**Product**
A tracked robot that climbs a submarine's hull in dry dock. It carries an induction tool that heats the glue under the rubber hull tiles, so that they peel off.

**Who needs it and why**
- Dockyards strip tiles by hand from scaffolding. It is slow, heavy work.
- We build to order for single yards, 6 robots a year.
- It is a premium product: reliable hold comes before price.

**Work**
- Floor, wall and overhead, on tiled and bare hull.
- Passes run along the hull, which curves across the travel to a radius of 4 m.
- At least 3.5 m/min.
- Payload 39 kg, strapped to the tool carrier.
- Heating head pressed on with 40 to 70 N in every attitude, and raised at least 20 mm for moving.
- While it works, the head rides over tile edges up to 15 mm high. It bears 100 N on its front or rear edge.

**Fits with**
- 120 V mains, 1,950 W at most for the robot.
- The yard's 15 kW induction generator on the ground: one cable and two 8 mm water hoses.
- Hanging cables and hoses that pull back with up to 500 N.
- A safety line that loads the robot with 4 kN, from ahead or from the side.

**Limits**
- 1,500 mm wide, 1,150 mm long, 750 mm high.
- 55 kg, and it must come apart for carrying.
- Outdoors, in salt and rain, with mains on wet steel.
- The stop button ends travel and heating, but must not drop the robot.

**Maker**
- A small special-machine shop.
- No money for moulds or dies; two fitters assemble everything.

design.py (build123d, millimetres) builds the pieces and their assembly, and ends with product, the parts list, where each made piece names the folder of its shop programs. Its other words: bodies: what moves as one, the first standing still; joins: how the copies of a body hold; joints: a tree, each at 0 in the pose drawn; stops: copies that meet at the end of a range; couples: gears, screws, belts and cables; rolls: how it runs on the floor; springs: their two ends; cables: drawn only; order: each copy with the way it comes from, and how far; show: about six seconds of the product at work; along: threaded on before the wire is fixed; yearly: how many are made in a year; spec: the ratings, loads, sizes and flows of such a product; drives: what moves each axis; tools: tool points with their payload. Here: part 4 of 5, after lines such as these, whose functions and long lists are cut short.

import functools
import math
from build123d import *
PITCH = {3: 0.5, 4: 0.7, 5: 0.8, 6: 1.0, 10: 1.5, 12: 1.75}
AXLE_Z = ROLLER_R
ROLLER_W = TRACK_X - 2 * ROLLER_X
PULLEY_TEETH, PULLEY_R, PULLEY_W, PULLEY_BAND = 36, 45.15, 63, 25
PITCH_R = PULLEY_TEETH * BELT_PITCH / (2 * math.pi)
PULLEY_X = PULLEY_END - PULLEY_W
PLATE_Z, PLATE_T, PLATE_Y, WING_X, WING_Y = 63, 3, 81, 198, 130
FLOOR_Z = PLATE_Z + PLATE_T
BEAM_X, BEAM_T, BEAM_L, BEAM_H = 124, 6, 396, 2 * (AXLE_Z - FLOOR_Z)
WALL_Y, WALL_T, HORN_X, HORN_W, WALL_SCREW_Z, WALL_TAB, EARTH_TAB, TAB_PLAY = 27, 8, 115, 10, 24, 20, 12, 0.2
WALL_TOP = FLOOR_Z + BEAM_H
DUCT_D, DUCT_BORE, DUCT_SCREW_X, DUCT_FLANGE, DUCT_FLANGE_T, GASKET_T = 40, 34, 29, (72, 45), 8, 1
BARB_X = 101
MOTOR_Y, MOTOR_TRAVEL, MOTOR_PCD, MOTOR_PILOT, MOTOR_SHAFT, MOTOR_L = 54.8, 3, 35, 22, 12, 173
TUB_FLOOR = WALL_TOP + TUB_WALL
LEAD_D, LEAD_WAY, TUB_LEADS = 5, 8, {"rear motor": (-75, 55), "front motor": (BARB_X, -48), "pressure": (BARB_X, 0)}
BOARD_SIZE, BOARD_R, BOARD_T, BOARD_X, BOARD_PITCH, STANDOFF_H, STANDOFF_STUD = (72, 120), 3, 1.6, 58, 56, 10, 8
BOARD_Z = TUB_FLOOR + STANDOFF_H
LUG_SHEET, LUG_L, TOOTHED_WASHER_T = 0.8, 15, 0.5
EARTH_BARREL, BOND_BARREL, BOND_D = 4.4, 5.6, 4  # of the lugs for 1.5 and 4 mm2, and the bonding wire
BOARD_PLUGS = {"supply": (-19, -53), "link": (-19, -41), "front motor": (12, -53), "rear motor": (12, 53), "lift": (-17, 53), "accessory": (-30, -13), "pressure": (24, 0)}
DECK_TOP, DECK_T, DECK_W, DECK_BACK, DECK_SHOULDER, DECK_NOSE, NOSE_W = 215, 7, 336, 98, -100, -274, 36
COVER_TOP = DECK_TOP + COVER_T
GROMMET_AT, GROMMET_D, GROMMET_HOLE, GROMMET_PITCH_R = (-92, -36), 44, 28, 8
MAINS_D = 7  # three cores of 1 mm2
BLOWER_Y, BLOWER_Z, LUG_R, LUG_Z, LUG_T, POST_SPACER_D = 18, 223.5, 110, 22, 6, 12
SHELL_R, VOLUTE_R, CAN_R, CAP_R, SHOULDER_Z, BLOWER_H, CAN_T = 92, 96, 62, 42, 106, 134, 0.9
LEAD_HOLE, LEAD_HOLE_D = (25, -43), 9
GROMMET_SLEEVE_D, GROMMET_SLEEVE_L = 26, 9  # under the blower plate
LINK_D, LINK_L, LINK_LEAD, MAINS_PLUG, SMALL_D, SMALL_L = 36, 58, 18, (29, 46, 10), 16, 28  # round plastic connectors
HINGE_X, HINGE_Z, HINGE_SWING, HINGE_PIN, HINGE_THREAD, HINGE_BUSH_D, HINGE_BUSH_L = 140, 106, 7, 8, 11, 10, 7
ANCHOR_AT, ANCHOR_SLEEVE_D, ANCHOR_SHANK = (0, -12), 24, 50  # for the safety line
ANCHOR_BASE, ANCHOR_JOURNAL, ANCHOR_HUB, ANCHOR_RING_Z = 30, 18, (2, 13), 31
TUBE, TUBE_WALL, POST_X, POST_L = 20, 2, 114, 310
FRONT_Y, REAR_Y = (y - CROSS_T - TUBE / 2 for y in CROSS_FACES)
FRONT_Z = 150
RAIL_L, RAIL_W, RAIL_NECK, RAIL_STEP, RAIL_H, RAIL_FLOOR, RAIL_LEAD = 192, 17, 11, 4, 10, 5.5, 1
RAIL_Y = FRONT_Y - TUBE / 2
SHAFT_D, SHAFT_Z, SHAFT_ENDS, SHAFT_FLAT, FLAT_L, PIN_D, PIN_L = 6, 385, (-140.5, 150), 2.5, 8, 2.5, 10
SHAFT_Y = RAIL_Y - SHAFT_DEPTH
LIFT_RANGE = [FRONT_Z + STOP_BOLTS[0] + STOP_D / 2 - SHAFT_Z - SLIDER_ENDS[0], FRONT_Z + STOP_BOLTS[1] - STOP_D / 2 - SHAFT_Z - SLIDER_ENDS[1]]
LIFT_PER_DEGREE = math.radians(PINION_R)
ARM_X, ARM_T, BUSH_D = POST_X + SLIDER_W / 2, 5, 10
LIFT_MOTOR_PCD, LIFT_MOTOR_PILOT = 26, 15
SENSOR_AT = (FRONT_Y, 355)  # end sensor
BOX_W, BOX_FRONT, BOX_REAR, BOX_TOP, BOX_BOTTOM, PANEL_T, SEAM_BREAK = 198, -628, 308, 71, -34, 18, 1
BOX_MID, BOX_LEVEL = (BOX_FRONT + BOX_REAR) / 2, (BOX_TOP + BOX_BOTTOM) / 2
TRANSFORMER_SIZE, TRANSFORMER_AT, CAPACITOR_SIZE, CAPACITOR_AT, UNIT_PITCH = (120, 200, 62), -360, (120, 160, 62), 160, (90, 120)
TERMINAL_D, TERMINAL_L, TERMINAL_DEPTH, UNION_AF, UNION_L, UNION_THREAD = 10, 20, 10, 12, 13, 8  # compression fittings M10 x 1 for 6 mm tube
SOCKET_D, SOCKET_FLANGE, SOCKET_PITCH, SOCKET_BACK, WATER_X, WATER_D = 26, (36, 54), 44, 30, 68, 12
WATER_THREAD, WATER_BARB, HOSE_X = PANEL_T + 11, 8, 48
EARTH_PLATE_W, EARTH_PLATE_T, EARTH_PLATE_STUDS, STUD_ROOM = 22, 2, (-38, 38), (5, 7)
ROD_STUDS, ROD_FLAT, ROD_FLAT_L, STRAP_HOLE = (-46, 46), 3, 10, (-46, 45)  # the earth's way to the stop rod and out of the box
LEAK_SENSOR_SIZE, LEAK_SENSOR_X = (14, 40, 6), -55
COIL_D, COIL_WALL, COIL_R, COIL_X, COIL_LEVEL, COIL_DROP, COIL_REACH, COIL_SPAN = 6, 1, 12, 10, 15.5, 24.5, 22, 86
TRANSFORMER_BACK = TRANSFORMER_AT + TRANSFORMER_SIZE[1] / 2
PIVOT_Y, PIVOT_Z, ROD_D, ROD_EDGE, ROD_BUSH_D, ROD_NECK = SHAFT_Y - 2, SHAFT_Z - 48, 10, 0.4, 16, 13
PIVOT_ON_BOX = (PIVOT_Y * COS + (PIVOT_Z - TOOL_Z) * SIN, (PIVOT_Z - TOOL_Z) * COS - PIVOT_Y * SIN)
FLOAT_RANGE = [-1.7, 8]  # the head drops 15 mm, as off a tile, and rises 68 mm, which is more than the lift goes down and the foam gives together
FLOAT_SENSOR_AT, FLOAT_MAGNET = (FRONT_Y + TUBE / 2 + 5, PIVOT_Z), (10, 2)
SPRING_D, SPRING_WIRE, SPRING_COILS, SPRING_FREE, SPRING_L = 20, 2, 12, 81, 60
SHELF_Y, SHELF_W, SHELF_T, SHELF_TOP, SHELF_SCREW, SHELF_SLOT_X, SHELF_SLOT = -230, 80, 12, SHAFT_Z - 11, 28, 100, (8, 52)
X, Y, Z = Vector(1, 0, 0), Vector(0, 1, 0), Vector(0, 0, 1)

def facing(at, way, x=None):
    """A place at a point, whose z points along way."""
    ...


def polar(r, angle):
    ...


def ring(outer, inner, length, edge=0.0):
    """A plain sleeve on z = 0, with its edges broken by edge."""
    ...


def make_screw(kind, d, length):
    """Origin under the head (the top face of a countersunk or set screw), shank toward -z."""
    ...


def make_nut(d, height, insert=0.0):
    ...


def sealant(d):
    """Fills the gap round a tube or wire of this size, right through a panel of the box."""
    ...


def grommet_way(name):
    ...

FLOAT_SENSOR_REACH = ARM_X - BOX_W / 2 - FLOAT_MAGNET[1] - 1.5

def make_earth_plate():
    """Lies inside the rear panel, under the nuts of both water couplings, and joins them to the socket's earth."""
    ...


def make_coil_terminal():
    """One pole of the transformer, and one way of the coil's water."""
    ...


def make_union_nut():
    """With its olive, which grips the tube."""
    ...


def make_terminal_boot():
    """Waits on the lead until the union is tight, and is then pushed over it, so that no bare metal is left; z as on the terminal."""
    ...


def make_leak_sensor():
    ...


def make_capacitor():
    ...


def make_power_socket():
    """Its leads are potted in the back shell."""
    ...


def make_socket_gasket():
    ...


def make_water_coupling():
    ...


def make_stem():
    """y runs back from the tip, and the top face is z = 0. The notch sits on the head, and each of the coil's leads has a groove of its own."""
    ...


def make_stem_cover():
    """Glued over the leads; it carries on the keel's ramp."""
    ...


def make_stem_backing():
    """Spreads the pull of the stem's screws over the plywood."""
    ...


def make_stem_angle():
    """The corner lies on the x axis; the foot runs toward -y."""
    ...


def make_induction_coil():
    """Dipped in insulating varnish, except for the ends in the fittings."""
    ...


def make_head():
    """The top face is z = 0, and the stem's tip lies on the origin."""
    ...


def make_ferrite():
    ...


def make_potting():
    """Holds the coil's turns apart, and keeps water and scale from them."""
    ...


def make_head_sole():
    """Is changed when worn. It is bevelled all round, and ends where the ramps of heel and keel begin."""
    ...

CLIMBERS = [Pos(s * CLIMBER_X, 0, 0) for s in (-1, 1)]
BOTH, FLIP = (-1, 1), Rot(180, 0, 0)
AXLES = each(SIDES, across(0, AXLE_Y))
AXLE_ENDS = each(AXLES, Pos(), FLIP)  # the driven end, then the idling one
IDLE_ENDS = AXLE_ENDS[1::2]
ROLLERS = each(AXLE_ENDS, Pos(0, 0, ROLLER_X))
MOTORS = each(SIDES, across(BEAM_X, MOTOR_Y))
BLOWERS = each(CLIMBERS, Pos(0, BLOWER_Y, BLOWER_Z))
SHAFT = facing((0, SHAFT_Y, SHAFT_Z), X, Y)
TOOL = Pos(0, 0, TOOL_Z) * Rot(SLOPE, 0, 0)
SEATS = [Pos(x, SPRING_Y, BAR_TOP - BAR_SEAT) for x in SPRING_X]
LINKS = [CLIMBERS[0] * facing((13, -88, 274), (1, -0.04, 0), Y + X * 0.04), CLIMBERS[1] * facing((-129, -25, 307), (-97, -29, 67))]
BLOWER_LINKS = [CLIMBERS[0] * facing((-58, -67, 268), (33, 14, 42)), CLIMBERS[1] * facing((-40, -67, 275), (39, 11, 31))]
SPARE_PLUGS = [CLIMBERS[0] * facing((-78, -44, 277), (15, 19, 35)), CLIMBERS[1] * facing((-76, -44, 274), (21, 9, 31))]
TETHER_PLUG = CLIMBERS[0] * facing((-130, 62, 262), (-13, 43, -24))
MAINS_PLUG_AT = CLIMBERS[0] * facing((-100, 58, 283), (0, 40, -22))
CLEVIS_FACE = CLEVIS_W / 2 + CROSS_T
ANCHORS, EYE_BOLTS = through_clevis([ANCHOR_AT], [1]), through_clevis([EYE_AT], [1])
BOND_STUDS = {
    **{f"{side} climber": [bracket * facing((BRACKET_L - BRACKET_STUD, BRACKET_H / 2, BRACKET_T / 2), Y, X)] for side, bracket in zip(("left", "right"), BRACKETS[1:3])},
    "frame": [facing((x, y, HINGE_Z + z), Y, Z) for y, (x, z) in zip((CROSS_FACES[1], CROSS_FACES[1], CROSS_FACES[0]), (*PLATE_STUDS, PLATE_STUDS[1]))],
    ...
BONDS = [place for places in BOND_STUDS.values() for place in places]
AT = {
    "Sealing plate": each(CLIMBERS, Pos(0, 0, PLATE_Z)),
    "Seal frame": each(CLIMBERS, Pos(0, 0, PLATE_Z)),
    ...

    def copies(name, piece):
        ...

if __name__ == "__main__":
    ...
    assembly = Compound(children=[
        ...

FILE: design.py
        *copies("Coil terminal", make_coil_terminal()),  # Coil terminal
        *copies("Union nut", make_union_nut()),  # Union nut
        *copies("Terminal boot", make_terminal_boot()),  # Terminal boot
        *copies("Lead seal", sealant(COIL_D)),  # Lead seal
        *copies("Leak sensor", make_leak_sensor()),  # Leak sensor
        *copies("Capacitor bank", make_capacitor()),  # Capacitor bank
        *copies("Unit screw", make_screw("sunk", 5, 30)),  # Unit screw
        *copies("Socket gasket", make_socket_gasket()),  # Socket gasket
        *copies("Power socket", make_power_socket()),  # Power socket
        *copies("Socket screw", make_screw("tapping", 2.9, 16)),  # Socket screw
        *copies("Coupling seal", ring(19, WATER_D, GASKET_T)),  # Coupling seal
        *copies("Water coupling", make_water_coupling()),  # Water coupling
        *copies("Earth plate", make_earth_plate()),  # Earth plate
        *copies("Coupling nut", make_nut(12, 6)),  # Coupling nut
        *copies("Stem", make_stem()),  # Stem
        *copies("Stem cover", make_stem_cover()),  # Stem cover
        *copies("Stem backing", make_stem_backing()),  # Stem backing
        *copies("Stem screw", make_screw("cap", 6, 35)),  # Stem screw
        *copies("Stem angle", make_stem_angle()),  # Stem angle
        *copies("Angle foot screw", make_screw("button", 3, 8)),  # Angle foot screw
        *copies("Angle screw", make_screw("tapping", 2.9, 13)),  # Angle screw
        *copies("Head", make_head()),  # Head
        *copies("Head screw", make_screw("cap", 4, 16)),  # Head screw
        *copies("Ferrite", make_ferrite()),  # Ferrite
        *copies("Induction coil", make_induction_coil()),  # Induction coil
        *copies("Potting", make_potting()),  # Potting
        *copies("Head sole", make_head_sole()),  # Head sole
        *copies("Sole screw", make_screw("sunk", 3, 10)),  # Sole screw
    ])


# ---------------------------------------------------------------- product


def of(name, k=0, parts=1):
    """The copies of a piece: all of them, or the k-th of so many equal shares (2 climbers, 4 sides or axles, 8 axle ends)."""
    count = len(AT[name]) // parts
    return [f"{name}-{k * count + i + 1}" for i in range(count)]


def one(name, k=0):
    return f"{name}-{k + 1}"


def share(names, k=0, parts=1):
    return [copy for name in names for copy in of(name, k, parts)]


def made(name, material, finish, **more):
    return {name: {"folder": name.lower().replace(" ", "_"), "material": material, "finish": finish, **more}}


def bought(names, what, **more):
    return {name: {"bought": what, **more} for name in names.split("; ")}


def thread(male, d, start, end, fine=None):
    return {"male": male, "d": d, "pitch": fine or PITCH[d], "from": list(start), "to": list(end)}


def tapped(d, points, depth):
    return [thread(False, d, (x, y, 0), (x, y, depth)) for x, y in points]


ALU, BRIGHT, STEEL, ACETAL, LAMINATE = "aluminium 6061-T6", "aluminium", "stainless steel", "acetal (POM)", "phenolic laminate"
GEAR_STEEL, PPS = "alloy steel 42CrMo4", "PPS-GF40"
BLACK, TOOL_BLACK, WHITE, PLUG = "#3b3b3f plastic", "#424146 paint", "#f0f0ec plastic", "#1e1d21 plastic"
TRACK_MOTOR = "DC gear motor 24 V 60 W, 42 mm, 156:1, 15 N m, with suppression capacitors, spring-applied brake 0.2 N m and encoder"
LIFT_MOTOR_NAME = "DC gear motor 24 V 15 W, 32 mm, 531:1, 6 N m, with suppression capacitors, spring-applied brake 0.05 N m and encoder"  # 7.5 N m for short times; cross-drilled shaft
TRANSFORMER = "water-cooled induction matching transformer 15 kW, potted"
BLOWER = "tangential bypass vacuum motor 120 V 750 W, 20 kPa, with thermal protector"
ANCHOR = "swivel eye bolt M12 x 50, 750 kg in any direction, zinc flake"
UNIT_THREADS = tapped(5, [(s * UNIT_PITCH[0] / 2, t * UNIT_PITCH[1] / 2) for s in BOTH for t in BOTH], 14)

PIECES = {
    **made("Sealing plate", ALU, BRIGHT),
    **made("Seal frame", "HDPE", WHITE),
    **made("Inlet screen", "ASA", "grey plastic"),
    **made("Roller wiper", "felt", "#55565a rubber"),
    **made("Belt runner", "HDPE", WHITE),
    **made("Cross wall", ALU, BRIGHT),
    **made("Side beam", ALU, BRIGHT),
    **made("Duct gasket", "rubber EPDM", "black rubber"),
    **made("Suction duct", "ASA", "grey plastic"),
    **made("Duct seal", "foam", "black rubber"),
    **made("Electrics tub", "ASA", "grey plastic"),
    **made("Tub gasket", "foam", "black rubber"),
    **made("Drive board", "FR4", "green plastic"),
    **made("Outboard bracket", ALU, BRIGHT),
    **made("Axle", "aluminium 7075-T6", BRIGHT),
    **made("Axle sleeve", ALU, BRIGHT),
    **made("Thrust washer", ACETAL, WHITE),
    **made("Bearing block", ALU, BRIGHT),
    **made("Tension cam", "stainless steel 303", STEEL),
    **made("Sprocket spacer", ALU, BRIGHT),
    **made("Pulley spacer", ALU, BRIGHT),
    **made("Idler spacer", ALU, BRIGHT),
    **made("End washer", ALU, BRIGHT),
    **made("Drive pulley", ACETAL, BLACK),
    **made("Idler pulley", ACETAL, BLACK),
    **made("Pulley flange", ACETAL, BLACK),
    **made("Roller core", "ABS", "grey plastic"),
    **made("Core disc", "PA6", WHITE),
    # On rollers and tracks "fabric" is stretch nylon jersey on EPDM sponge; neither it nor the foam holds chlorine, so the laser cuts both.
    # Their "foam" is soft closed-cell EPDM sponge rubber, ASTM D1056 2A1, 150 kg/m3, 30 kPa at 25 %, alike in both so that the tracks keep their load
    **made("Roller foam inner", "foam", "#55565a rubber"),
    **made("Roller foam outer", "foam", "#66666a rubber"),
    **made("Roller skin", "fabric", "#404654 rubber"),
    **made("Film ring", "PET", "#2a2a2e plastic", flexible=True),
    **made("Track foam inner", "foam", "#2a2a2e rubber"),
    **made("Track foam outer", "foam", "#2a2a2e rubber"),
    **made("Track skin", "fabric", "#282b36 rubber"),
    **made("Deck", LAMINATE, "#48484b plastic"),
    **made("Track guide", ALU, BRIGHT),
    **made("Blower plate", LAMINATE, BLACK),
    **made("Blower gasket", "foam", "black rubber"),
    **made("Front spacer", ACETAL, WHITE),
    **made("Rear spacer", ACETAL, WHITE),
    **made("Coupling bracket", ALU, BRIGHT),
    **made("Cross plate", ALU, BRIGHT),
    **made("Cheek plate", ALU, BRIGHT),
    **made("Shear plate", ALU, BRIGHT),
    **made("Hinge stop", ALU, BRIGHT),
    **made("Eye sleeve", ALU, BRIGHT),
    **made("Anchor sleeve", ALU, BRIGHT),
    **made("Side plate", ALU, BRIGHT),
    **made("Post", "aluminium 6063-T6", BRIGHT),
    **made("Post plug", ALU, BRIGHT),
    **made("Crush sleeve", ALU, BRIGHT),
    **made("Lift rail", ALU, BRIGHT),
    **made("Stop sleeve", ALU, BRIGHT),
    **made("Rack", GEAR_STEEL, "zinc steel"),
    **made("Slider left", ACETAL, WHITE),
    **made("Slider right", ACETAL, WHITE),
    **made("Carriage arm", ALU, BRIGHT),
    **made("Cradle bar", ALU, BRIGHT),
    **made("Payload shelf", ALU, BRIGHT),
    **made("Float spring", "stainless steel 304", STEEL),
    **made("Pivot rod", "stainless steel 303", STEEL),
    **made("Cross shaft", GEAR_STEEL, "zinc steel"),
    **made("Pinion", GEAR_STEEL, "yellow zinc steel"),
    **made("Shaft collar", "stainless steel 303", STEEL),
    **made("Shaft coupling", GEAR_STEEL, "yellow zinc steel"),
    **made("Motor mount", "aluminium 5052-H32", BRIGHT),
    **{name: piece for panel_name in ("top", "bottom", "side left", "side right", "front", "rear") for name, piece in made(f"Box {panel_name}", "plywood", TOOL_BLACK).items()},
    **made("Lid gasket", "foam", "black rubber"),
    **made("Socket gasket", "rubber EPDM", "black rubber"),
    **made("Earth plate", "stainless steel 304", STEEL),
    **made("Pivot bush", LAMINATE, "#55524c plastic"),
    **made("Stop bush", LAMINATE, "#55524c plastic"),
    **made("Stop rod", ALU, BRIGHT),
    **made("Spring seat", "ASA", BLACK),
    **made("Stem", LAMINATE, BLACK),
    **made("Stem cover", LAMINATE, BLACK),
    **made("Stem backing", LAMINATE, BLACK),
    **made("Stem angle", "ASA", BLACK),
    **made("Head", LAMINATE, BLACK),
    **made("Head sole", "PTFE", BLACK),
    **made("Induction coil", "copper", "copper"),
    **bought("Board screw", "ISO7380 M3x6", finish=STEEL),
    **bought("Lift motor screw, thread lock; Angle foot screw", "ISO7380 M3x8", finish=STEEL),
    **bought("Flange screw, thread lock", "ISO7380 M3x12", finish=STEEL),
    **bought("Screen screw, nylon patch", "ISO7380 M3x16", finish=STEEL),
    **bought("Mount screw, thread lock; Earth stud; Bond stud", "ISO7380 M4x8", finish=STEEL),
    **bought("Wall foot screw, thread lock; Duct screw; Block screw, thread lock; Shear screw, thread lock", "ISO7380 M4x10", finish=STEEL),
    **bought("Motor screw, thread lock", "ISO7380 M4x12", finish=STEEL),
    **bought("Beam screw, thread lock", "ISO7380 M4x16", finish=STEEL),
    **bought("Guide button screw", "ISO7380 M5x12", finish=STEEL),
    **bought("Bar screw, thread lock; Shelf screw, thread lock", "ISO7380 M5x16", finish=STEEL),
    **bought("Slider screw", "ISO7380 M6x25", finish=STEEL),
    **bought("Side bolt", "ISO7380 M5x30", finish=STEEL),
    **bought("Lug screw, thread lock", "ISO7380 M5x45", finish=STEEL),
    **bought("Pivot screw, thread lock", "ISO7380 M6x16", finish=STEEL),
    **bought("Seal screw, thread lock; Terminal screw", "ISO4762 M3x12", finish=STEEL),
    **bought("Head screw", "ISO4762 M4x16", material=PPS, finish=BLACK),
    **bought("Outboard screw, thread lock", "ISO4762 M4x35", finish=STEEL),
    **bought("Rail bolt", "ISO4762 M4x45", finish=STEEL),
    **bought("Guide cap screw", "ISO4762 M5x12", finish=STEEL),
    **bought("Cam screw, thread lock", "ISO4762 M5x14", finish=STEEL),
    **bought("Cross bolt", "ISO4762 M5x35", finish=STEEL),
    **bought("Stem screw", "ISO4762 M6x35", material=PPS, finish=BLACK),
    **bought("Axle screw, thread lock", "ISO4762 M6x16", finish=STEEL),
    **bought("Stop bolt", "ISO4762 M6x40", finish=STEEL),
    **bought("Plate screw", "ISO10642 M3x8", finish="blackened steel"),
    **bought("Sole screw", "ISO10642 M3x10", material=PPS, finish=BLACK),
    **bought("Rack screw, thread lock; Beam foot screw, thread lock", "ISO10642 M3x10", finish=STEEL),
    **bought("Runner screw, thread lock", "ISO10642 M3x8", finish=STEEL),
    **bought("Deck screw, thread lock", "ISO10642 M5x20", finish=STEEL),
    **bought("Unit screw", "ISO10642 M5x30", finish=STEEL),
    **bought("Bracket screw, thread lock", "ISO10642 M6x20", finish=STEEL),
    **bought("Eye bolt, thread lock", "ISO4017 M10x40", finish=STEEL),
    **bought("Eye nut", "lifting eye nut DIN 582 M10, 230 kg", material="stainless steel 316", finish=STEEL, threads=[thread(False, 10, (0, 0, 0), (0, 0, 10))]),
    **bought("Anchor bolt", ANCHOR, material=GEAR_STEEL, finish="zinc steel", threads=[thread(True, 12, (0, 0, 0), (0, 0, -ANCHOR_SHANK))]),
    **bought("Anchor ring", ANCHOR, material=GEAR_STEEL, finish="zinc steel"),
    **bought("Anchor nut", "ISO7040 M12", finish="zinc steel"),
    **bought("Outboard washer", "large washer ISO 7093 for M4, 4.3 x 12 x 1", material="stainless steel 304", finish=STEEL),
    **bought("Sprocket set screw, thread lock; Shaft set screw, thread lock", "ISO4026 M3x4", finish=STEEL),
    **bought("Pinion pin; Coupling pin", "coiled spring pin ISO 8748 2.5 x 10", material="stainless steel 420", finish="steel"),
    **bought("Panel screw; End screw", "WOOD 4x40", finish="blackened steel"),
    **bought("Seat screw", "WOOD 4x25", finish=STEEL),
    **bought("Angle screw", "TAPPING 2.9x13", finish=STEEL),
    **bought("Socket screw", "TAPPING 2.9x16", finish=STEEL),
    **bought("Rail nut", "ISO10511 M4", finish=STEEL),
    **bought("Cross nut; Side nut", "ISO7040 M5", finish=STEEL),
    **bought("Hinge nut; Stop nut", "ISO7040 M6", finish=STEEL),
    **bought("Coupling nut", "ISO4035 M12", finish=STEEL),
    **bought("Duct insert", "INSERT M4x6"),
    **bought("End magnet", "MAGNET 6x1"),
    **bought("Float magnet", "MAGNET 10x2"),
    **bought("Axle bearing outer; Axle bearing inner; Idler bearing outer; Idler bearing inner", "BEARING 6804-2RS"),
    **bought("Outboard bearing outer; Outboard bearing inner", "BEARING 6901-2RS"),
    **bought("Key", "parallel key DIN 6885 A 6 x 6 x 70", material="steel C45", finish="steel"),
    **bought("Hinge pin, thread lock", "shoulder screw ISO 7379 8 x 30, M6", material="stainless steel 304", finish=STEEL, threads=[thread(True, 6, (0, 0, 0), (0, 0, -HINGE_THREAD))]),
    **bought("Hinge bush", "polymer flanged bush 8 x 10 x 8", material=ACETAL, finish=BLACK),
    **bought("Shaft bush", "sintered bronze bush 6 x 10 x 5", material="sintered bronze", finish="bronze"),
    **bought("Board standoff", "hexagon standoff M3 x 10, male and female", material="stainless steel 303", finish=STEEL, threads=[thread(True, 3, (0, 0, 0), (0, 0, -STANDOFF_STUD)), thread(False, 3, (0, 0, STANDOFF_H), (0, 0, STANDOFF_H - 7))]),
    **bought("Pressure barb", "hose barb M5 for 3 mm tube", material="stainless steel 303", finish=STEEL, threads=[thread(True, 5, (0, 0, 0), (0, 0, -PLATE_T))]),
    **bought("Earth washer; Bond washer", "toothed lock washer DIN 6798 A 4.3", material="stainless steel 304", finish=STEEL),
    **bought("Earth lug", "crimp ring terminal M4 for 1.5 mm2, tinned", material="copper", finish="zinc steel"),
    **bought("Bond lug", "crimp ring terminal M4 for 4 mm2, tinned", material="copper", finish="zinc steel"),
    **bought("Mains terminal", "covered terminal block, 3 poles, 250 V 20 A", material="PA6 V0", finish="grey plastic", grams=18),
    **bought("Track motor", TRACK_MOTOR, material="aluminium 6061-T6", finish="#9a9da1 paint", grams=740, threads=tapped(4, [polar(MOTOR_PCD / 2, 45 + 90 * k) for k in range(4)], -9)),
    **bought("Track motor shaft", TRACK_MOTOR, material="stainless steel 420", finish="steel", grams=53),
    **bought("Motor sprocket", "sprocket ANSI 25, 13 teeth, bore 12 with keyway", material="steel C45", finish="zinc steel", threads=[thread(False, 3, (0, 9.75, -5), (0, MOTOR_SHAFT / 2, -5))]),
    **bought("Axle sprocket", "sprocket ANSI 25, 36 teeth, bore 20 with keyway, hard anodised", material="aluminium 7075-T6", finish="#55554f paint"),
    **bought("Chain", "roller chain ANSI 25H, heavy series, 64 links, nickel plated", material="steel C45", finish="steel", grams=69),
    **bought("Track belt", "toothed belt HTD 1000-8M-85, 8 mm pitch, teeth faced with nylon", material="rubber CR", finish="black rubber"),
    **bought("Lug insert", "knurled press-in insert M5 with flange, for a 7 mm hole", material="brass C360", finish="brass", threads=[thread(False, 5, (0, 0, DECK_T - 0.2), (0, 0, -1.5))]),
    **bought("Grommet tie", "cable tie 4.8 x 200", material="PA6", finish=PLUG, flexible=True),
    **bought("Grommet", "six-way cable grommet with sleeve, for a 28 mm hole", material="silicone", finish="#d9d8d0 rubber"),
    **bought("Link blank", "blanking plug 7 mm", material="PA6", finish="#d9d8d0 plastic"),
    **bought("Lift blank", "blanking plug 5 mm", material="PA6", finish="#d9d8d0 plastic"),
    **bought("Lead grommet", "cable grommet 5 mm, for an 8 mm hole", material="rubber EPDM", finish="black rubber"),
    **bought("Can grommet", "cable grommet 7 mm, for a 9 mm hole", material="silicone", finish="black rubber"),
    **bought("Blower shell", BLOWER, material="steel DC01", finish="zinc steel", grams=270),
    **bought("Blower volute", BLOWER, material="aluminium A380", finish="#c4c2bb paint", grams=380),
    **bought("Blower stator", BLOWER, material="electrical steel M400-50A", finish="#26252a paint", grams=820),
    **bought("Blower rotor", BLOWER, material="electrical steel M400-50A", finish="steel", grams=560),
    **bought("Blower can", BLOWER, material="steel DC01", finish="zinc steel", grams=260),
    **bought("Link plug; Link socket", "keyed inline connector pair, shell 23, 250 V 13 A, with cable clamps", material="PA6-GF30 V0", finish=PLUG, grams=45),
    **bought("Blower plug; Blower socket", "keyed inline connector pair, shell 11, 250 V 13 A, with cable clamps", material="PA6-GF30 V0", finish=PLUG, grams=10),
    **bought("Accessory plug", "keyed cable plug, shell 11, 24 V 2 A, with cap", material="PA6-GF30 V0", finish=PLUG, grams=12),
    **bought("Tether plug", "keyed cable plug, shell 23, 250 V 13 A, with cable clamp", material="PA6-GF30 V0", finish=PLUG, grams=45),
    **bought("Mains plug", "keyed cable plug, shell 17, 250 V 13 A, with cable clamp", material="PA6-GF30 V0", finish=PLUG, grams=30),
    **bought("Cable tie", "cable tie 3 x 200", material="PA6", finish=PLUG, flexible=True),
    **bought("Lift motor", LIFT_MOTOR_NAME, material="aluminium 6061-T6", finish=BRIGHT, grams=330, threads=tapped(3, [polar(LIFT_MOTOR_PCD / 2, 45 + 90 * k) for k in range(4)], -7)),
    **bought("Lift motor cap", LIFT_MOTOR_NAME, material="PA6", finish=PLUG, grams=45),
    **bought("Lift motor shaft", LIFT_MOTOR_NAME, material="stainless steel 420", finish="steel", grams=8),
    **bought("End sensor", "linear Hall sensor M5 x 18, 5 V", material="stainless steel 303", finish=STEEL, threads=[thread(True, 5, (0, 0, 0), (0, 0, ARM_T))]),
    **bought("Float sensor", "linear Hall sensor M5 x 42, 5 V", material="stainless steel 303", finish=STEEL, threads=[thread(True, 5, (0, 0, -FLOAT_SENSOR_REACH), (0, 0, ARM_T))]),
    **bought("Transformer", TRANSFORMER, material="PBT-GF30 V0", finish="#7b4a2a plastic", grams=3400, threads=UNIT_THREADS),
    **bought("Coil terminal", TRANSFORMER, material="copper", finish="copper", threads=[thread(True, TERMINAL_D, (0, 0, TERMINAL_L), (0, 0, TERMINAL_DEPTH), 1)]),
    **bought("Union nut", "compression nut M10 x 1 with olive, for 6 mm tube", material="brass C360", finish="brass", threads=[thread(False, TERMINAL_D, (0, 0, 0), (0, 0, UNION_THREAD + 1), 1)]),
    **bought("Terminal boot", "insulating boot for a 12 mm union and 6 mm tube", material="silicone", finish="#b5432e rubber"),
    **bought("Lead seal", "marine polyurethane sealant, injected round a 6 mm tube", material="rubber PU", finish="black rubber"),
    **bought("Wire seal", "marine polyurethane sealant, injected round a 4 mm wire", material="rubber PU", finish="black rubber"),
    **bought("Coupling seal", "sealing washer 12 x 19 x 1", material="rubber EPDM", finish="black rubber"),
    **bought("Leak sensor", "water leak sensor, potted, with a two-core lead, 24 V", material="PA6", finish=WHITE, grams=6),
    **bought("Potting", "filled epoxy potting compound, 200 C", material="epoxy", finish="black plastic", grams=58),
    **bought("Capacitor bank", "water-cooled resonance capacitor 2.5 uF 700 V, potted", material="PBT-GF30 V0", finish="#2f5d9b plastic", grams=2000, threads=UNIT_THREADS),
    **bought("Power socket", "keyed panel socket for the generator's cable, 600 V 60 A, IP67, with earth and pilot contacts and potted leads", material="PA6-GF30 V0", finish=PLUG, grams=75),
    **bought("Water coupling", "bulkhead quick coupling M12 for 8 mm hose", material="stainless steel 316", finish=STEEL, threads=[thread(True, WATER_D, (0, 0, 0), (0, 0, -WATER_THREAD))]),
    **bought("Ferrite", "ferrite flux concentrator plate 86 x 30 x 5", material="ferrite", finish="dark grey paint", grams=62),
}

CLIMBER_NAMES, LINK_NAMES = ("left climber", "right climber"), ("left link", "right link")
TRACKS = ("left outer track", "left inner track", "right inner track", "right outer track")
AXLE_PIECES = ["Axle", "Axle sleeve", "Thrust washer", "Axle bearing inner", "Idler bearing inner", "Sprocket spacer", "Pulley spacer", "Idler spacer", "Key", "Axle sprocket", "Drive pulley", "End washer", "Axle screw, thread lock"]
ROLLER_PIECES = ["Roller core", "Core disc", "Roller foam inner", "Roller foam outer", "Roller skin", "Film ring"]
CLIMBER_PIECES = [
    "Sealing plate", "Seal frame", "Seal screw, thread lock", "Inlet screen", "Screen screw, nylon patch", "Roller wiper", "Belt runner", "Runner screw, thread lock", "Cross wall", "Wall foot screw, thread lock", "Side beam", "Beam screw, thread lock", "Beam foot screw, thread lock", "Duct gasket", "Suction duct", "Duct insert", "Duct screw",
    "Pressure barb", "Duct seal", "Electrics tub", "Tub gasket", "Lead grommet", "Board standoff", "Drive board", "Board screw", "Mains terminal", "Terminal screw", "Earth washer", "Earth lug", "Earth stud", "Track motor", "Motor screw, thread lock", "Chain", "Bearing block", "Axle bearing outer", "Block screw, thread lock",
    "Tension cam", "Cam screw, thread lock", "Track belt", "Track foam inner", "Track foam outer", "Track skin", "Deck", "Deck screw, thread lock", "Lug insert", "Track guide", "Blower plate", "Plate screw", "Grommet", "Grommet tie", "Blower gasket", "Front spacer", "Rear spacer", "Blower shell",
    "Blower volute", "Blower stator", "Blower can", "Can grommet", "Lug screw, thread lock", "Blower plug", "Blower socket", "Accessory plug", "Coupling bracket", "Bracket screw, thread lock", "Hinge bush",
    "Outboard bracket", "Outboard bearing outer", "Outboard washer", "Outboard screw, thread lock",
]
GUIDE_SCREWS_OF = [of("Guide cap screw")[:3] + of("Guide button screw")[:1], of("Guide cap screw")[3:] + of("Guide button screw")[1:]]
BLANKS = ["Link blank-1", "Lift blank-1"]
BOND_PIECES = ("Bond washer", "Bond lug", "Bond stud")


def bonds(body):
    """Washer, lug and stud of each bond on this body."""
    return [[one(name, BONDS.index(place)) for name in BOND_PIECES] for place in BOND_STUDS.get(body, ())]

BODIES = {
    "frame": share(["Cross plate", "Side plate", "Post"]),
    **{name: share(CLIMBER_PIECES, c, 2) + GUIDE_SCREWS_OF[c] + (BLANKS if c else ["Mains plug-1"]) for c, name in enumerate(CLIMBER_NAMES)},
    **{name: share(["Link plug", "Link socket"], c, 2) for c, name in enumerate(LINK_NAMES)},
    "tether plug": ["Tether plug-1"],
    "anchor ring": ["Anchor ring-1"],
    **{f"axle {k + 1}": share(AXLE_PIECES, k, 4) + share(["Pulley flange", "Flange screw, thread lock"], 2 * k, 8) for k in range(4)},
    **{f"idler {k + 1}": share(["Idler pulley", "Idler bearing outer"], k, 4) + share(["Pulley flange", "Flange screw, thread lock"], 2 * k + 1, 8) for k in range(4)},
    **{f"motor {k + 1}": share(["Track motor shaft", "Motor sprocket", "Sprocket set screw, thread lock", "Outboard bearing inner"], k, 4) for k in range(4)},
    **{f"roller {r + 1}": share(ROLLER_PIECES, r, 8) for r in range(8)},
    **{f"impeller {c + 1}": [one("Blower rotor", c)] for c in range(2)},
    "carriage": share(["Slider left", "Slider right", "Carriage arm", "Slider screw", "Cradle bar", "Bar screw, thread lock", "Payload shelf", "Shelf screw, thread lock", "Float spring", "Pivot rod", "Pivot screw, thread lock", "Shaft bush", "Motor mount", "Mount screw, thread lock", "Lift motor", "Lift motor cap", "Lift motor screw, thread lock", "End sensor", "Float sensor"]),
    "shaft": share(["Cross shaft", "Pinion", "Shaft collar", "Shaft coupling", "Shaft set screw, thread lock", "Pinion pin", "Coupling pin", "Lift motor shaft"]),
    "tool": share(list(AT)[list(AT).index("Box top") :]),
}
BODIES = {body: copies + sum(bonds(body), []) for body, copies in BODIES.items()}


def pairs(first, second, how):
    """Joins each copy of the first piece to the copy of the second that it sits on."""
    step = len(AT[first]) // len(AT[second])
    return [[one(first, k), one(second, k // step), how] for k in range(len(AT[first]))]


JOINS = [
    *pairs("Core disc", "Roller core", "glue"),
    *pairs("Roller foam inner", "Roller core", "glue"),
    *pairs("Roller foam outer", "Roller foam inner", "glue"),
    *pairs("Roller skin", "Roller foam outer", "glue"),
    *pairs("Film ring", "Roller foam inner", "glue"),
    *pairs("Track foam inner", "Track belt", "glue"),
    *pairs("Track foam outer", "Track foam inner", "glue"),
    *pairs("Track skin", "Track foam outer", "glue"),
    *pairs("Axle bearing outer", "Bearing block", "press"),
    *pairs("Idler bearing outer", "Idler pulley", "press"),
    *pairs("Outboard bearing outer", "Outboard bracket", "press"),
    *pairs("Outboard bearing inner", "Track motor shaft", "glue"),
    *pairs("Duct insert", "Suction duct", "press"),  # melted in with a hot tip
    *pairs("Lug insert", "Deck", "press"),
    *pairs("Hinge bush", "Coupling bracket", "press"),
    *pairs("Pinion pin", "Pinion", "press"),
    *pairs("Pinion pin", "Cross shaft", "press"),
    *pairs("Coupling pin", "Shaft coupling", "press"),
    *[[pin, shaft, "press"] for pin, shaft in zip(of("Coupling pin"), ("Cross shaft-1", "Lift motor shaft-1"))],
    *[[bush, seat, "press"] for bush, seat in zip(of("Shaft bush"), ("Carriage arm-1", "Slider left-1", "Carriage arm-2", "Slider right-1"))],
    *pairs("Post plug", "Post", "glue"),
    *[[one("Cable tie", k), one("Post", k), "tie"] for k in range(2)],
    *pairs("Roller wiper", "Sealing plate", "glue"),
    *pairs("Duct seal", "Suction duct", "glue"),
    *pairs("Tub gasket", "Electrics tub", "glue"),
    *pairs("Lead grommet", "Electrics tub", "snap"),
    *pairs("Can grommet", "Blower can", "snap"),
    *[[copy, "Grommet-2", "press"] for copy in BLANKS],
    *pairs("Grommet", "Blower plate", "snap"),
    *pairs("Grommet tie", "Grommet", "tie"),
    *pairs("Blower gasket", "Blower plate", "glue"),
    *[[copy, "Post-1", "glue"] for copy in of("End magnet")],
    *[[one(bush, k), side, "glue"] for bush in ("Pivot bush", "Stop bush") for k, side in enumerate(("Box side left-1", "Box side right-1"))],
    *pairs("Stop bush", "Stop rod", "glue"),
    ["Float magnet-1", "Box side left-1", "glue"],
    *[[f"Box {name}-1", "Box bottom-1", "glue"] for name in ("side left", "side right", "front", "rear")],
    *[[f"Box {end}-1", f"Box side {side}-1", "glue"] for end in ("front", "rear") for side in ("left", "right")],
    *pairs("Lid gasket", "Box top", "glue"),
    *pairs("Lead seal", "Box front", "glue"),
    *pairs("Lead seal", "Induction coil", "glue"),
    *pairs("Wire seal", "Box bottom", "glue"),
    *pairs("Terminal boot", "Induction coil", "press"),
    *[[sensor_copy, panel_copy, "glue"] for sensor_copy, panel_copy in zip(of("Leak sensor"), ("Box front-1", "Box bottom-1"))],
    ["Head-1", "Stem-1", "glue"],
    ["Stem cover-1", "Stem-1", "glue"],
    ["Ferrite-1", "Head-1", "glue"],
    ["Potting-1", "Head-1", "glue"],
    ["Induction coil-1", "Potting-1", "glue"],
]


def xyz(place, *point):
    return [round(v, 3) for v in (place * Pos(*point)).position]


def hinge(name, on, moves, place, axis=(1, 0, 0), **more):
    return {"name": name, "type": "hinge", "on": on, "moves": moves, "at": xyz(place), "axis": list(axis), **more}


def dangling(name, on, place):
    return hinge(name, on, name, place, [round(v, 4) for v in Plane(place).z_dir], type="ball", slack=True)


JOINTS = [
    # Nothing drives or locks the couplings: each climber lies on the hull, whose curve sets them
    *[hinge(f"{side} coupling", "frame", f"{side} climber", Pos(s * HINGE_X, 0, HINGE_Z), (0, 1, 0), range=[-HINGE_SWING, HINGE_SWING], holds_by="load") for side, s in (("left", -1), ("right", 1))],
    *[hinge(TRACKS[k], CLIMBER_NAMES[k // 2], f"axle {k + 1}", AXLES[k]) for k in range(4)],
    *[hinge(f"idler {k + 1}", CLIMBER_NAMES[k // 2], f"idler {k + 1}", IDLE_ENDS[k] * Pos(0, 0, PULLEY_X + PULLEY_W / 2)) for k in range(4)],
    *[hinge(f"motor {k + 1}", CLIMBER_NAMES[k // 2], f"motor {k + 1}", MOTORS[k]) for k in range(4)],
    # The rollers are free on their sleeves, and turn by rolling on the hull
    *[hinge(f"roller {r + 1}", CLIMBER_NAMES[r // 4], f"roller {r + 1}", ROLLERS[r] * Pos(0, 0, ROLLER_W / 2)) for r in range(8)],
    *[hinge(f"{side} blower", f"{side} climber", f"impeller {c + 1}", BLOWERS[c] * Pos(0, 0, 65), (0, 0, 1)) for c, side in enumerate(("left", "right"))],
    {"name": "lift", "type": "slide", "on": "frame", "moves": "carriage", "at": [0, RAIL_Y - RAIL_H / 2, SHAFT_Z], "axis": [0, 0, 1], "range": LIFT_RANGE},
    hinge("cross shaft", "carriage", "shaft", SHAFT, (-1, 0, 0), range=[round(z / LIFT_PER_DEGREE) for z in LIFT_RANGE]),
    hinge("float", "carriage", "tool", Pos(0, PIVOT_Y, PIVOT_Z), (-1, 0, 0), range=FLOAT_RANGE, after={"cross shaft": 150}),
    hinge("anchor swivel", "frame", "anchor ring", ANCHORS[0] * Pos(0, 0, CLEVIS_FACE + sum(ANCHOR_HUB) / 2), (0, 1, 0), slack=True),
    *[dangling(name, CLIMBER_NAMES[c], LINKS[c]) for c, name in enumerate(LINK_NAMES)],
    dangling("tether plug", CLIMBER_NAMES[0], TETHER_PLUG),
]


def put(names, way=None, travel=40, **more):
    step = {"put": [names] if isinstance(names, str) else list(names), **more}
    return step if way is None else {**step, "from": [round(v, 5) for v in Vector(way).normalized()], "travel": travel}


def group(name, steps, way=None, travel=40):
    """Built aside, then put in as one."""
    return [{"group": name, "steps": steps}, put(f"@{name}", way, travel)]


def z_of(place):
    return Plane(place).z_dir


def drive_in(name, k=0, parts=1, travel=60):
    """Screws, nuts and rings that come in along their own z."""
    places, steps = dict(zip(of(name), AT[name])), {}
    for copy in of(name, k, parts):
        steps.setdefault(tuple(round(v, 5) + 0.0 for v in z_of(places[copy])), []).append(copy)
    return [put(names, way, travel) for way, names in steps.items()]


def bond_steps(body, *which):
    return [put(copy, z_of(BOND_STUDS[body][k]), 15) for k in which for copy in bonds(body)[k]]


def axle_steps(k):
    steps = [put(one("Axle", k)), put(one("Axle sleeve", k), z_of(AXLES[k]), 340)]
    for e in (2 * k, 2 * k + 1):
        out = z_of(AXLE_ENDS[e])
        roller = [put(one("Roller core", e)), put(one("Core disc", 2 * e), -out, 20), put(one("Core disc", 2 * e + 1), out, 20)]
        # Foam and skin are wrapped round the core and glued, not slid on
        roller += [put(one(name, e), out, 130) for name in ("Roller foam inner", "Roller foam outer", "Roller skin")]
        roller += [put(one("Film ring", 2 * e), -out, 10), put(one("Film ring", 2 * e + 1), out, 10)]
        block = [put(one("Bearing block", e)), put(share(["Axle bearing outer", "Axle bearing inner"], e, 8), -out, 15)]
        steps += [*group(f"roller {e + 1}", roller, out, 220), put(one("Thrust washer", e), out, 100), *group(f"block {e + 1}", block, out, 100)]
    return steps


def climber_steps(c):
    sides = (2 * c, 2 * c + 1)
    steps = [put(one("Sealing plate", c)), put(of("Roller wiper", c, 2), Z, 10), put(one("Pressure barb", c), Z, 15), put(one("Duct gasket", c), Z, 10)]
    steps += [*group(f"duct {c + 1}", [put(one("Suction duct", c)), *drive_in("Duct insert", c, 2, 10), put(one("Duct seal", c), Z, 10)], Z, 20), *drive_in("Duct screw", c, 2)]
    steps += [put(one("Cross wall", 2 * c), -Y, 100), put(one("Cross wall", 2 * c + 1), Y, 100), *drive_in("Wall foot screw, thread lock", c, 2)]
    for k in sides:
        out = z_of(MOTORS[k])
        beam = [put(one("Side beam", k)), put(share(["Track motor", "Track motor shaft"], k, 4), -out, 40), *drive_in("Motor screw, thread lock", k, 4)]
        beam += [put(one("Motor sprocket", k), out, 30), *drive_in("Sprocket set screw, thread lock", k, 4, 10)]
        if k in (1, 2):
            beam += [put(of("Coupling bracket", k - 1, 2), out, 20), *drive_in("Bracket screw, thread lock", k - 1, 2), *drive_in("Hinge bush", k - 1, 2, 20), *bond_steps(CLIMBER_NAMES[c], 0)]
        steps += [*group(f"beam {k + 1}", beam, out, 260), *drive_in("Beam screw, thread lock", k, 4), *drive_in("Beam foot screw, thread lock", k, 4)]
    steps += [put(of("Belt runner", c, 2), -Z, 20), *drive_in("Runner screw, thread lock", c, 2), put(one("Seal frame", c), -Z, 30), *drive_in("Seal screw, thread lock", c, 2)]
    steps += [put(one("Inlet screen", c), -Z, 30), *drive_in("Screen screw, nylon patch", c, 2)]
    steps += group(f"tub {c + 1}", [put(one("Electrics tub", c)), put(of("Lead grommet", c, 2), Z, 80), put(one("Tub gasket", c), Z, 20)], Z, 90)
    steps += [*drive_in("Board standoff", c, 2, 90), put(one("Drive board", c), Z, 80), *drive_in("Board screw", c, 2, 80)]
    steps += [put(one("Mains terminal", c), Z, 80), *drive_in("Terminal screw", c, 2, 80), *[put(one(f"Earth {part}", c), Z, 80) for part in ("washer", "lug", "stud")]]
    for k in sides:
        steps += [*group(f"axle {k + 1}", axle_steps(k), Plane(AXLES[k]).x_dir, 130), *drive_in("Block screw, thread lock", 2 * k, 8, 100), *drive_in("Tension cam", k, 4, 20)]
    for k in sides:
        out = z_of(AXLES[k])
        steps += [put(one("Sprocket spacer", k), out, 90), put(one("Key", k), Z, 20), put(one("Axle sprocket", k), out, 80), put(one("Chain", k), in_place="opened"), put(one("Drive pulley", k), out, 60)]
        outboard = [put(one("Outboard bracket", k)), put(share(["Outboard bearing outer", "Outboard bearing inner"], k, 4), -out, 30)]
        steps += [*group(f"outboard {k + 1}", outboard, out, 40), *drive_in("Outboard washer", k, 4, 10), *drive_in("Outboard screw, thread lock", k, 4)]
        bearings = [[one("Idler bearing outer", b), one("Idler bearing inner", b)] for b in (2 * k, 2 * k + 1)]
        idler = [put(one("Idler pulley", k)), put(bearings[0], out, 15), put(one("Idler spacer", k), -out, 50), put(bearings[1], -out, 15)]
        steps += [put(one("Pulley spacer", k), -out, 90), *group(f"idler {k + 1}", idler, -out, 60), *drive_in("End washer", k, 4, 10), *drive_in("Axle screw, thread lock", k, 4)]
    for k in sides:
        out = z_of(MOTORS[k])
        # The foam is wrapped round the belt and glued, not slid on, and the skin is stretched over it
        track = [put(one("Track belt", k)), *[put(one(name, k), out, 140) for name in ("Track foam inner", "Track foam outer", "Track skin")]]
        steps += group(f"track {k + 1}", track, out, 170)
    steps += [*drive_in("Pulley flange", c, 2, 70), *drive_in("Flange screw, thread lock", c, 2)]
    for k in sides:  # the belts are tensioned now, and the idlers' blocks are locked through the pulleys
        steps += [*drive_in("Block screw, thread lock", 2 * k + 1, 8, 130), *drive_in("Cam screw, thread lock", k, 4, 130)]
    deck = [put(one("Deck", c)), put(of("Lug insert", c, 2), -Z, 10), put(of("Track guide", c, 2), -Z, 10), put(GUIDE_SCREWS_OF[c], Z, 20)]
    steps += [*group(f"deck {c + 1}", deck, Z, 30), *drive_in("Deck screw, thread lock", c, 2)]
    cover = [put(one("Blower plate", c)), put(one("Grommet", c), Z, 20), *[put(BLANKS, Z, 20)] * c, put(one("Grommet tie", c), in_place="tied")]
    steps += [*group(f"cover {c + 1}", cover, Z, 20), *drive_in("Plate screw", c, 2), put(one("Blower gasket", c), Z, 15), put(share(["Front spacer", "Rear spacer"], c, 2), Z, 10)]
    steps += [put(share([f"Blower {part}" for part in ("shell", "volute", "stator", "rotor", "can")], c, 2), Z, 50), *drive_in("Lug screw, thread lock", c, 2), put(one("Can grommet", c), Z, 40)]
    steps += [put(share(["Blower plug", "Blower socket"], c, 2), -Y + Z, 80), put(one("Accessory plug", c), -X + Z, 80), put(share(["Link plug", "Link socket"], c, 2), Z, 120)]
    return steps + [put(["Tether plug-1", "Mains plug-1"], Z, 120)] * (c == 0)


def tool_steps():
    back, up = Plane(TOOL).y_dir, z_of(TOOL)
    nose = [put("Stem-1"), put("Head-1", -Z, 30), *drive_in("Head screw"), put("Ferrite-1", -Z, 20), put("Induction coil-1", -Z, 130), put("Potting-1", in_place="poured")]
    nose += [put("Head sole-1", -Z, 20), *drive_in("Sole screw"), put("Stem cover-1", -up, 20)]
    front = [put("Box front-1"), put("Leak sensor-1", back, 10)]
    nose += [*group("front", front, back, 170), put(of("Lead seal"), in_place="poured"), put(of("Terminal boot"), back, 40), *drive_in("Stem backing", travel=70), *drive_in("Stem screw", travel=70), put("Stem angle-1", up, 30), *drive_in("Angle foot screw"), *drive_in("Angle screw")]
    tail = [put("Box rear-1"), put("Socket gasket-1", back, 10), put("Power socket-1", back, 60), *drive_in("Socket screw"), *drive_in("Coupling seal", travel=10), *drive_in("Water coupling")]
    tail += [*drive_in("Earth plate"), *drive_in("Coupling nut"), *bond_steps("tool", 2, 3)]
    steps = [put("Box bottom-1"), put("Leak sensor-2", up, 25), put(share(["Transformer", "Coil terminal"]), up, 20), put("Capacitor bank-1", up, 20), *drive_in("Unit screw"), *drive_in("Union nut", travel=20)]
    steps += [put("Spring seat-1", -up, 20), *drive_in("Seat screw"), put("Box side left-1", -X, 20), put("Box side right-1", X, 20), *drive_in("Panel screw", 0, 2)]
    steps += [*drive_in("Pivot bush"), *drive_in("Stop bush"), put("Stop rod-1", X, 280), *bond_steps("tool", 0, 1), put("Wire seal-1", in_place="poured"), put("Float magnet-1", -X, 10)]
    steps += [*group("nose", nose, -back, 170), *group("tail", tail, back, 40), *drive_in("End screw")]
    return steps + group("lid", [put("Box top-1"), put("Lid gasket-1", -up, 10)], up, 30) + drive_in("Panel screw", 1, 2)


def carriage_steps():
    steps = [*group("tool", tool_steps()), put("Pivot rod-1", X, 260), put(of("Float spring"), -Z, 30), put("Cradle bar-1", -Z, 30), *bond_steps("carriage", 0, 1)]
    for k, (s, side) in enumerate(zip(BOTH, ("left", "right"))):
        slider = group(f"{side} slider", [put(f"Slider {side}-1"), put(one("Shaft bush", 2 * k + 1), -X * s, 15)], -X * s, 10)
        arm = [put(one("Carriage arm", k)), put(one("Shaft bush", 2 * k), X, 10), *slider, *drive_in("Slider screw", k, 2)]
        steps += [*group(f"arm {k + 1}", arm, X * s, 40), *drive_in("Bar screw, thread lock", k, 2), *drive_in("Pivot screw, thread lock", k, 2)]
        steps += [*[put("Payload shelf-1", X, 40)] * (k == 0), *drive_in("Shelf screw, thread lock", k, 2)]
    return steps + drive_in("End sensor", travel=20) + drive_in("Float sensor", travel=40)


def frame_steps():
    steps = [put("Shear plate-1"), put(of("Cross plate"), Z, 20), put(of("Cheek plate"), Z, 20), *drive_in("Shear screw, thread lock")]
    steps += [put(of("Eye sleeve"), Z, 40), *drive_in("Eye bolt, thread lock"), *drive_in("Eye nut", travel=20)]
    steps += [put("Anchor sleeve-1", Z, 40), put(["Anchor bolt-1", "Anchor ring-1"], Y, 60), *drive_in("Anchor nut", travel=25)]
    steps += [put(of("Hinge stop", k, 4), Z, 70) for k in range(4)] + drive_in("Stop bolt") + drive_in("Stop nut", travel=20) + bond_steps("frame", 0, 1, 2)
    for k in range(4):
        steps += group(f"post {k + 1}", [put(one("Post", k)), put(one("Post plug", k), -Z, 70)], -Y, 20)
    steps += [*drive_in("Crush sleeve", travel=25), *drive_in("Cross bolt"), *drive_in("Cross nut", travel=20)]
    steps += [put("Side plate-1", -X, 10), put("Side plate-2", X, 10), *drive_in("Side bolt"), *drive_in("Side nut", travel=20), put(of("End magnet"), -X, 10)]
    for k in range(2):
        steps += group(f"rail {k + 1}", [put(one("Lift rail", k)), put(one("Rack", k), -Y, 15), *drive_in("Rack screw, thread lock", k, 2)], -Y, 20)
    steps += [put(of("Lift rail", 1, 2), Y, 20), *drive_in("Stop sleeve", 1, 2), *drive_in("Rail bolt", 1, 2), *drive_in("Rail nut", 1, 2, 20)]
    for end in (0, 1):  # the upper stops go in after the carriage
        steps += [put(of(name)[end:4:2], way, 50) for name, way in (("Stop sleeve", -Y), ("Rail bolt", -Y), ("Rail nut", Y))]
        steps += group("carriage", carriage_steps(), Z, 200) * (end == 0)
    motor = [put("Motor mount-1"), put(share(["Lift motor", "Lift motor cap", "Lift motor shaft"]), -X, 30), *drive_in("Lift motor screw, thread lock")]
    steps += [put(of("Pinion"), -Y, 30), put("Cross shaft-1", X, 300), *drive_in("Pinion pin", travel=20), put("Shaft collar-1", X, 30), put("Shaft coupling-1", -X, 20), *group("lift motor", motor, -X, 30), *drive_in("Mount screw, thread lock")]
    steps += [*drive_in("Coupling pin", travel=20), *drive_in("Shaft set screw, thread lock")]
    for c, s in enumerate(BOTH):
        steps += [{"group": CLIMBER_NAMES[c], "steps": climber_steps(c)}, put(f"@{CLIMBER_NAMES[c]}", X * s, 200), *drive_in("Hinge pin, thread lock", c, 2, 50), *drive_in("Hinge nut", c, 2, 20)]
    return steps + [put(of("Cable tie"), in_place="tied")]


def via(body, frame, *stops):
    """Points of a cable's way; a fourth value is its heading there."""
    return [(body, Vector(xyz(frame, *stop[:3])), z_of(frame * facing((0, 0, 0), stop[3])) if stop[3:] else None) for stop in stops]


def cable(d, finish, *parts):
    stops, through = [stop for part in parts for stop in part], []
    for k, (body, at, way) in enumerate(stops):
        way = way or (stops[k + 1][1] - at).normalized() + (at - stops[k - 1][1]).normalized()
        through.append([body, [round(v, 2) for v in at], [round(v, 3) for v in way.normalized()]])
    return {"d": d, "finish": finish, "through": through}


GROMMET_ENDS = (DECK_TOP - GROMMET_SLEEVE_L - 1, COVER_TOP + 6)
GREY, DARK, HOSE, GREEN = "#b9bac2 plastic", "#2b2a2e rubber", "#4f8fd0 plastic", "#7fb33a plastic"


def climber_cables(c):
    body, home = CLIMBER_NAMES[c], CLIMBERS[c]
    on = functools.partial(via, body, home)

    def header(name, way):
        x, y = BOARD_PLUGS[name]
        return on((BOARD_X + x, y, BOARD_Z + BOARD_T + 10, way))

    def deck(name):
        x, y = grommet_way(name)
        return on(*[(GROMMET_AT[0] + x, GROMMET_AT[1] + y, z, Z) for z in GROMMET_ENDS])

    def clamp(place):
        return via(body, place, (0, 0, 0.17 * SMALL_L, Z))

    def link(x, y):
        return via(LINK_NAMES[c], LINKS[c], (x, y, 0.17 * LINK_L, Z))

    def tether(y):
        return via("tether plug", TETHER_PLUG, (0, y, 0.17 * LINK_L, Z))

    def terminal(pole):
        return on((12 * pole - BOARD_X, WALL_Y, TUB_FLOOR + 14, Z))

    def floor(name):
        return on(*[(*TUB_LEADS[name], z, Z) for z in (WALL_TOP - 6, BOARD_Z + 6)])

    supply = header("supply", Z) + on((8, -53, 186, -X), (-66, -48, 175, -X)) + deck("supply")
    mains = terminal(-1) + on((-82, 0, 178, (-1, -3, 1.1))) + deck("mains")
    x, y, z = LEAD_HOLE[0], BLOWER_Y + LEAD_HOLE[1], BLOWER_Z + SHOULDER_Z
    leads = [
        cable(LEAD_D, DARK, on((BEAM_X - MOTOR_L, MOTOR_Y, AXLE_Z, -X)), floor("rear motor"), on((-40, 56, 184, X), (44, 55, 184, X)), header("rear motor", -Z)),
        cable(LEAD_D, DARK, on((MOTOR_L - BEAM_X, -MOTOR_Y, AXLE_Z, X), (78, -52, 101)), floor("front motor"), on((86, -50, 178, -X)), header("front motor", -Z)),
        cable(LEAD_D, HOSE, on((BARB_X, 0, FLOOR_Z + 11, Z)), floor("pressure"), on((92, 12, 184, -X)), header("pressure", -Z)),
        cable(2.5, GREEN, terminal(1), on((-36, 6, 168), (-28, -19, 150), (14 - BOARD_X, -WALL_Y, TUB_FLOOR + 2.7, -X))),
        cable(MAINS_D, DARK, terminal(0), on((-68, 0, 178)), deck("blower"), on((-79, -55, 246)), clamp(BLOWER_LINKS[c])),
        cable(MAINS_D, DARK, via(body, BLOWER_LINKS[c], (0, 0, 2 * SMALL_L - 2, Z)), on((x - 11, y - 16, z + 11, (2, 3, 2)), (x, y, z + 3, -Z), (x, y, z - 4, -Z))),
        cable(LEAD_D, DARK, header("accessory", Z), on((6, -28, 180), (-62, -35, 179, -X)), deck("accessory"), on((-87, -49, 252)), clamp(SPARE_PLUGS[c])),
    ]
    if c == 1:
        return leads + [
            cable(MAINS_D, GREY, supply, on((-101, -30, 258)), link(-4, 0)),
            cable(MAINS_D, DARK, mains, on((-96, -23, 262)), link(4, 0)),
        ]
    return leads + [
        cable(MAINS_D, GREY, supply, on((-110, -17, 250), (-121, 22, 262)), tether(4)),
        cable(MAINS_D, DARK, mains, on((-104, -9, 250), (-117, 26, 262)), tether(-4)),
        cable(MAINS_D, GREY, header("link", Z), on((8, -42, 186, -X), (-66, -42, 180, -X)), deck("link"), on((-80, -66, 262), (-30, -86, 272)), link(0, -4)),
        cable(LEAD_D, GREY, header("lift", Z), on((41, 26, 185, -Y), (18, -28, 196), (-66, -35, 186, -X)), deck("lift"), on((-78, -60, 266), (-30, -80, 276)), link(5, 2)),
        cable(8, DARK, via(body, MAINS_PLUG_AT, (0, 0, 2, -Z)), on((-103, -5, 292), (-86, -62, 286), (-42, -93, 280)), link(-3, 3.5)),
    ]


def bridge(d, finish, seat, behind, apex):
    """From a plug at the left climber, through the ties on the front posts, to a socket at the right one. It passes behind the raised carriage's arms."""
    left, right = (via(LINK_NAMES[c], LINKS[c], (*seat, 1.83 * LINK_L, Z * way)) for c, way in ((0, 1), (1, -1)))
    y, z = FRONT_Y + behind, FRONT_Z + POST_L - 2.5
    return cable(d, finish, left, via("frame", Pos(), (-165, y + 14, 368), (-POST_X, y, z, (1, -0.8, 0.6)), (*apex, X), (POST_X, y, z, (1, 0.4, -0.5))), right)


def in_box(d, finish, *points):
    """Runs toward the head at each of its points."""
    return cable(d, finish, via("tool", TOOL, *[(*point, -Y) for point in points]))


def lug(body, k, way):
    """The mouth of a bond's lug, for a wire that leaves it (1) or arrives (-1)."""
    return via(body, BOND_STUDS[body][k], (LUG_L - 1, 0, TOOTHED_WASHER_T + BOND_BARREL / 2, X * way))


def bond_cables():
    tool, frame, inside = functools.partial(via, "tool", TOOL), functools.partial(via, "frame", Pos()), BOX_REAR - PANEL_T
    wires = [
        *[(lug("frame", c, 1), frame((s * 116, 120, 175, X * s), (s * 141, 120, 146)), lug(CLIMBER_NAMES[c], 0, -1)) for c, s in enumerate(BOTH)],
        (lug("frame", 2, 1), frame((74, -114, 182), (30, -100, 180), (16, -84, 216)), lug("carriage", 1, -1)),
        (lug("tool", 0, 1), tool((*STRAP_HOLE, BOX_BOTTOM + PANEL_T + 1, -Z), (*STRAP_HOLE, BOX_BOTTOM - 1, -Z)), via("carriage", Pos(), (-45, 72, 315), (-44, 42, 260)), lug("carriage", 0, -1)),
        (lug("tool", 3, 1), tool((52, inside - 14, -11), (70, inside - 44, -8, -Y), (70, 74, -4, -Y)), lug("tool", 1, -1)),
        (tool((0.5 - SOCKET_D / 2, inside - EARTH_PLATE_T - TOOTHED_WASHER_T - BOND_BARREL / 2, BOX_LEVEL, -X)), lug("tool", 2, -1)),
    ]
    return [cable(BOND_D, GREEN, *parts) for parts in wires]


def leak_cables():
    """From each sensor to the pilot contacts in the socket's back shell."""
    tool, inside, floor = functools.partial(via, "tool", TOOL), BOX_REAR - PANEL_T, BOX_BOTTOM + PANEL_T
    return [
        cable(2.5, GREY, tool((LEAK_SENSOR_X, BOX_FRONT + PANEL_T + 5.5, 4, Y), (-72, -520, floor + 3, Y), (-72, 232, floor + 3, Y), (-42, 256, -2), (-9, inside - 14, BOX_LEVEL - 8, X + Z))),
        cable(2.5, GREY, tool((LEAK_SENSOR_X + 19.5, inside - 10, floor + 3, X), (0, inside - 10, BOX_LEVEL - SOCKET_D / 2 + 1, Z))),
    ]


# Supply, from a ground box with battery inverter, isolating transformer, earth-fault monitor, controller and stop button, which is left out:
#   120 V AC 7 A   tether plug > black cable > left terminal > blower lead > left blower (750 W, own thermal protector)
#   120 V AC 7 A   mains plug > link connectors > black bridge > right terminal > blower lead > right blower
#   earth          in each black cable > terminal > stud on the cross wall, and the blower's frame
#   bonding 4 mm2  each rear coupling bracket > across its hinge > rear cross plate; front cross plate > cradle bar > stop rod > earth plate, with both water
#                  couplings > the socket's earth. Where the pieces of a chassis, the frame or the carriage are screwed together, they are bare of anodising
#   24 V DC 15 A   tether plug > grey cable > left board J1; J2 > link connectors > grey bridge > right board J1, on two contacts a pole. RS-485 runs in the same cables
#   5 V DC 0.5 A   each board's regulator > controller, transceiver, pressure sensor, encoders, end sensor, float sensor
#   induction      the generator's cable and two hoses plug into the box's rear: socket > capacitor bank > transformer > coil. The water goes to the transformer
#                  first, through 530 mm of insulating hose each way, and from there through the links and the coil
#   24 V DC pilot  generator > socket > both leak sensors; if one is wet, the generator shuts off power and water
# Tether and umbilical hang by mesh grips on the frame's eye nut, and reach their plugs in slack loops. The swivel anchor is for the safety line alone.
# Each board: two DRV8874 drive its track motors (2.4 A, held to 2.9 A) and report current and faults, on which the controller closes the brakes. Two MOSFETs
# lift the brakes (0.15 A), through J3 and J4, which also bring the encoders back. The left board's DRV8871 and third MOSFET work the lift motor (0.5 A, held
# to 0.7 A) and its brake through J5 and the lift lead, which also carries its encoder and the end and float sensors. The controller moves the lift to keep
# the float at 0, where the sole lies flat. A hose leads from the chamber to each board's pressure sensor. J6 feeds the accessory plug.
# The two boards are alike, so J5 stays empty on the right one.
# The stop button cuts the 24 V and the generator: the motors stop and the brakes close. The blowers run on, so that the robot stays on the hull.
CABLES = [
    *climber_cables(0),
    *climber_cables(1),
    bridge(7, GREY, (0, 4), 23, (-8, -148, 504)),
    bridge(8, DARK, (0, -4), 31, (3, -154, 488)),
    cable(5, GREY, via(LINK_NAMES[0], LINKS[0], (5.5, 0, 1.83 * LINK_L, Z)), via("carriage", Pos(), (-166, -108, 386, (0.3, -0.6, 1)), (-182, -138, 404, (-1, -1, 0)), (-205, SHAFT_Y + 16, SHAFT_Z + 5, (0, -1, -0.7)))),
    *[cable(2.5, DARK, via("carriage", Pos(), (-ARM_X - 18, y, z, -X), (-185, y - 6, z + 4), (-205, SHAFT_Y + 14, SHAFT_Z - 9, (0, -1, 0.7)))) for y, z in (SENSOR_AT, FLOAT_SENSOR_AT)],
    in_box(14, DARK, (0, BOX_REAR - PANEL_T - SOCKET_BACK, BOX_LEVEL), (0, CAPACITOR_AT + CAPACITOR_SIZE[1] / 2, BOX_LEVEL)),
    *[in_box(8, HOSE, (s * WATER_X, BOX_REAR + GASKET_T - WATER_THREAD - WATER_BARB, BOX_LEVEL), (s * WATER_X, -170, BOX_LEVEL), (s * HOSE_X, TRANSFORMER_BACK, BOX_LEVEL)) for s in BOTH],
    *[in_box(16, HOSE, (s * 20, CAPACITOR_AT - CAPACITOR_SIZE[1] / 2, 28), (s * 20, 0, 28), (s * 20, PIVOT_ON_BOX[0], 10), (s * 20, TRANSFORMER_BACK, 10)) for s in BOTH],
    *bond_cables(),
    *leak_cables(),
]

TRACK_TORQUE, TRACK_SPEED = 20, 88  # at the axle: 2.4 A and 58 W in the motor, 7.6 N m at its gearbox, 70 mm/s at the belt's pitch line


def travel(mm, *tracks):
    return {track: round(-math.degrees(mm / PITCH_R)) for track in tracks or TRACKS}


product = {
    "name": "Tracked wall-climbing hull robot: twin vacuum with induction tile stripper",
    "yearly": 6,
    "pieces": PIECES,
    "bodies": BODIES,
    "joins": JOINS,
    "joints": JOINTS,
    "stops": [
        *[{"joint": f"{side} coupling", "at": s * HINGE_SWING, "between": [one("Coupling bracket", 3 * c), one("Hinge stop", 4 * c + 2 * ((s > 0) == (c > 0)))]} for c, side in enumerate(("left", "right")) for s in BOTH],
        *[{"joint": "lift", "at": z, "between": ["Slider left-1", one("Stop sleeve", k)]} for k, z in enumerate(LIFT_RANGE)],
        *[{"joint": "float", "at": angle, "between": ["Stop rod-1", "Carriage arm-1"]} for angle in FLOAT_RANGE],
    ],
    "couples": [
        *[{"follows": f"motor {k + 1}", "drive": TRACKS[k], "between": [one("Motor sprocket", k), one("Axle sprocket", k)], "belt": one("Chain", k)} for k in range(4)],
        *[{"follows": f"idler {(k ^ 1) + 1}", "drive": TRACKS[k], "between": [one("Idler pulley", k ^ 1), one("Drive pulley", k)], "belt": one("Track belt", k)} for k in range(4)],
        {"follows": "lift", "drive": "cross shaft", "ratio": LIFT_PER_DEGREE, "between": ["Rack-1", "Pinion-1"]},
    ],
    "springs": [{"copy": one("Float spring", k), "from": ["carriage", xyz(seat)], "to": ["tool", xyz(seat, 0, 0, SPRING_L)]} for k, seat in enumerate(SEATS)],
    "rolls": {"along": [0, 1, 0], "wheels": [[f"roller {r + 1}", one("Roller skin", r)] for r in range(8)]},
    "drives": [
        *[{"joint": TRACKS[k], "by": [one("Track motor", k), one("Track motor shaft", k)], "rated": TRACK_TORQUE, "peak": 24, "speed": TRACK_SPEED, "brake": True} for k in range(4)],
        {"joint": "cross shaft", "by": ["Lift motor-1", "Lift motor shaft-1"], "rated": 5, "peak": 7, "speed": 66, "brake": True},
        *[{"joint": f"{side} blower", "by": [one("Blower stator", c), one("Blower rotor", c)], "rated": 0.26, "peak": 0.5, "speed": 120000} for c, side in enumerate(("left", "right"))],
    ],
    # A load is strapped to the shelf on the carriage's arms; the head carries none, and is only pressed on
    "tools": [{"on": "Payload shelf-1", "at": [0, SHELF_Y, SHELF_TOP], "payload_kg": 39}],
    "cables": CABLES,
    "order": frame_steps(),
